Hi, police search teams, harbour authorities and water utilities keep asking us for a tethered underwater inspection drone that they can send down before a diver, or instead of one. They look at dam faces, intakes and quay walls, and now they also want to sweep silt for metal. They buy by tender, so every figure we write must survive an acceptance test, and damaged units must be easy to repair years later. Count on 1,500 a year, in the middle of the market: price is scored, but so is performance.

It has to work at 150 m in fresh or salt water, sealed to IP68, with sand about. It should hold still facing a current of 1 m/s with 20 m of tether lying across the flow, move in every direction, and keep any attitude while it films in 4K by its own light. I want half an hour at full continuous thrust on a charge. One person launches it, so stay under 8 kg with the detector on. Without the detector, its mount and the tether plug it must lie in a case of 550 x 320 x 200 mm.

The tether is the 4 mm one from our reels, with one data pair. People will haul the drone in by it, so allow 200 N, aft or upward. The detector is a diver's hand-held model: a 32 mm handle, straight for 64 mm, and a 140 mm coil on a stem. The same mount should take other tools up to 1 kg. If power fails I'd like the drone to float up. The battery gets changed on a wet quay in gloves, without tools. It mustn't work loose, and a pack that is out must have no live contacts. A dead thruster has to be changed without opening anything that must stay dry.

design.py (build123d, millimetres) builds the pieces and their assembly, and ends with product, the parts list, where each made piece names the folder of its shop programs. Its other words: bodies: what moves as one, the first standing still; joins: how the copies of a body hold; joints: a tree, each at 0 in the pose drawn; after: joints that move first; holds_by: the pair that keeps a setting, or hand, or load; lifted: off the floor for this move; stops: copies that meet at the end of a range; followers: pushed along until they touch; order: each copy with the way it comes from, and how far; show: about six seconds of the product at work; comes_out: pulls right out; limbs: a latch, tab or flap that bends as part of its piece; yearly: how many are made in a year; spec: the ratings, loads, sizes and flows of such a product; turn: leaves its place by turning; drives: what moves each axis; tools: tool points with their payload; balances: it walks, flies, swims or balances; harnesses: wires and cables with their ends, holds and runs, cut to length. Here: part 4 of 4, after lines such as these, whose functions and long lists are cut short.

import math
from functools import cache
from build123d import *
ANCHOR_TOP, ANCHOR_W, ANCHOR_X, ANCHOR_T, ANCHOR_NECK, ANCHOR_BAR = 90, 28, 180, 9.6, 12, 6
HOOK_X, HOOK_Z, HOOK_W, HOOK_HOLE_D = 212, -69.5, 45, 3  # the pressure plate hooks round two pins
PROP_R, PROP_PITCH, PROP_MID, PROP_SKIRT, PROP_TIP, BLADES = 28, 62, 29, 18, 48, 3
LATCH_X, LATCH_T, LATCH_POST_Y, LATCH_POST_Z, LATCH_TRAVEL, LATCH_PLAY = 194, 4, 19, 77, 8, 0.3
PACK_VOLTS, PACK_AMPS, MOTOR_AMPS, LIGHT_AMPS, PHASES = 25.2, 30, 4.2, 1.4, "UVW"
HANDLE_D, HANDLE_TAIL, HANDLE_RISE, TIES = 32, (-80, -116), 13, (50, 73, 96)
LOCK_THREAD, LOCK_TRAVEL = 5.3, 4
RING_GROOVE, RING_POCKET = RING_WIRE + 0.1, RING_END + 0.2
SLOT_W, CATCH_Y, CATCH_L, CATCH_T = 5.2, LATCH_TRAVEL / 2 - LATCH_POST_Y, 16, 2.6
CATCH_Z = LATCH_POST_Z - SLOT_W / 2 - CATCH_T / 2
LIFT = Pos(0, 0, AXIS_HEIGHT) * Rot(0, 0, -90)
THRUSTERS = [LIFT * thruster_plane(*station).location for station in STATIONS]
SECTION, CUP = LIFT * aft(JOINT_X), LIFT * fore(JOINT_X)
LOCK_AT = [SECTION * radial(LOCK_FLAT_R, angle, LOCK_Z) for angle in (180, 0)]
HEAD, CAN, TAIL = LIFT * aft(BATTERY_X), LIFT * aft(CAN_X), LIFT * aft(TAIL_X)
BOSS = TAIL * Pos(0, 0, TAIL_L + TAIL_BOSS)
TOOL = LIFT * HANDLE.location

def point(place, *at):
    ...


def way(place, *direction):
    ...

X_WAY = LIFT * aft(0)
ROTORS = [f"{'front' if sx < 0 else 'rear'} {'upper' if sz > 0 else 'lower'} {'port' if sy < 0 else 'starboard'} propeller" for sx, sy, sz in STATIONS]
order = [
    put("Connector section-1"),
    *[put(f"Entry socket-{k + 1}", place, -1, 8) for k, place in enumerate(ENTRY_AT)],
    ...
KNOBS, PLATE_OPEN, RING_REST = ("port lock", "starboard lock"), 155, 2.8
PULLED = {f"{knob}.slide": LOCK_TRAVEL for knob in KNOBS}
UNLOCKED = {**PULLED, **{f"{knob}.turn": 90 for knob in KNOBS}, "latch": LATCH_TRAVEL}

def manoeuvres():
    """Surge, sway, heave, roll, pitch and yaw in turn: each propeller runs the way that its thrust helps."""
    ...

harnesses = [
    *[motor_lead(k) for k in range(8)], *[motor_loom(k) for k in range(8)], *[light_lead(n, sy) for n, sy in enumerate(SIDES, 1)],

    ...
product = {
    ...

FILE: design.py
    "joints": [
        *[{"name": name, "type": "hinge", "on": "frame", "moves": name, "at": point(place, 0, 0, PROP_MID), "axis": way(place)} for name, place in zip(ROTORS, THRUSTERS)],
        *[{"name": name, "type": "turn-slide", "on": "frame", "moves": name, "at": point(place, 0, 0, 0), "axis": way(place), "range": {"slide": [0, LOCK_TRAVEL], "turn": [0, 90]},
           "holds_by": [f"Lock body-{k + 1}", f"Lock knob-{k + 1}"]} for k, (name, place) in enumerate(zip(KNOBS, LOCK_AT))],
        {"name": "latch", "type": "slide", "on": "frame", "moves": "latch", "at": point(LIFT, LATCH_X, 0, LATCH_POST_Z), "axis": way(LIFT, 0, -1, 0), "range": [0, LATCH_TRAVEL],
         "holds_by": ["Latch-1", "Rear bracket-1"]},
        {"name": "pressure plate", "type": "hinge", "on": "frame", "moves": "pressure plate", "at": point(LIFT, HOOK_X, 0, HOOK_Z), "axis": way(LIFT, 0, 1, 0), "range": [0, PLATE_OPEN],
         "after": {"latch": LATCH_TRAVEL}, "holds_by": ["Latch-1", "Pressure plate-1"], "lifted": True},
        {"name": "battery", "type": "slide", "on": "frame", "moves": "battery", "at": point(CAN, 0, 0, 0), "axis": way(CAN), "range": [0, 270], "comes_out": True,
         "after": {**UNLOCKED, "pressure plate": PLATE_OPEN}, "holds_by": ["Lock knob-1", "Battery head-1"], "lifted": True},
        {"name": "pull ring", "type": "hinge", "on": "battery", "moves": "pull ring", "at": point(BOSS, 0, 0, -RING_GROOVE / 2), "axis": [0, 0, 1], "range": [-RING_REST, 180 + RING_REST],
         "after": {"latch": LATCH_TRAVEL, "pressure plate": PLATE_OPEN}, "holds_by": "hand", "lifted": True},
    ],
    "stops": [
        *[{"joint": "latch", "at": at, "between": ["Latch-1", "Rear bracket-1"]} for at in (0, LATCH_TRAVEL)],
        {"joint": "pressure plate", "at": 0, "between": ["Pressure plate-1", "Battery tail-1"]},
        {"joint": "pressure plate", "at": PLATE_OPEN, "between": ["Pressure plate-1", "Rear bracket-1"]},
        *[{"joint": "pull ring", "at": at, "between": ["Pull ring-1", "Battery tail-1"]} for at in (-RING_REST, 180 + RING_REST)],
        {"joint": "battery", "at": 0, "between": ["Battery head-1", "Connector section-1"]},
    ],
    "limbs": [{"name": "catch", "of": "Latch-1", "box": [[CATCH_Y - CATCH_L + 0.5, CATCH_Z - 1.8, -0.1], [CATCH_Y + 3.5, CATCH_Z + 2.45, LATCH_T + 0.1]],
               "at": point(LIFT, LATCH_X + LATCH_T / 2, CATCH_Y - CATCH_L, CATCH_Z), "axis": way(CUP), "range": [0, 4.5]}],
    "followers": [{"joint": "catch", "between": ["Latch-1", "Rear bracket-1"], "toward": -1}],
    # In water the peak torque is reached at 4,400 rpm, with 27 N of thrust.
    "drives": [{"joint": name, "by": [f"Stator-{k + 1}", f"Magnet ring-{k + 1}"], "rated": 0.09, "peak": 0.15, "speed": 26400} for k, name in enumerate(ROTORS)],
    "tools": [{"on": "Tool cradle-1", "at": point(TOOL, 0, 0, TIES[1]), "payload_kg": 1}],
    # It swims: bare, it displaces 6.1 litres and floats level, with its weight 2 mm under its buoyancy. This one carries its bars and detector
    # without floats, so the attitude hold bears their 5 N and 0.5 N m, a sixteenth of what the thrusters give, and the tether recovers it
    "balances": True,
    "order": order,
    "harnesses": harnesses,
    "show": [{"light": True, "seconds": 0.4}, *manoeuvres(), {"move": PULLED, "seconds": 0.2}, {"move": UNLOCKED, "seconds": 0.3},
             {"move": {"pressure plate": PLATE_OPEN}, "seconds": 0.6}, {"move": {"pull ring": 90}, "seconds": 0.2}, {"move": {"battery": 140}, "seconds": 0.8}],
    "spec": {"grams": 6650, "size": [267, None, None], "volts": PACK_VOLTS, "ip": 68,
             "loads": [*[{"on": "Rear bracket-1", "newtons": 200, "way": pull, "at": point(LIFT, ANCHOR_X + ANCHOR_T / 2, 0, ANCHOR_TOP)} for pull in (way(X_WAY), [0, 0, 1])],
                       {"in": "Battery can-1", "bar": 15}]},  # at 150 m the water presses from outside
}
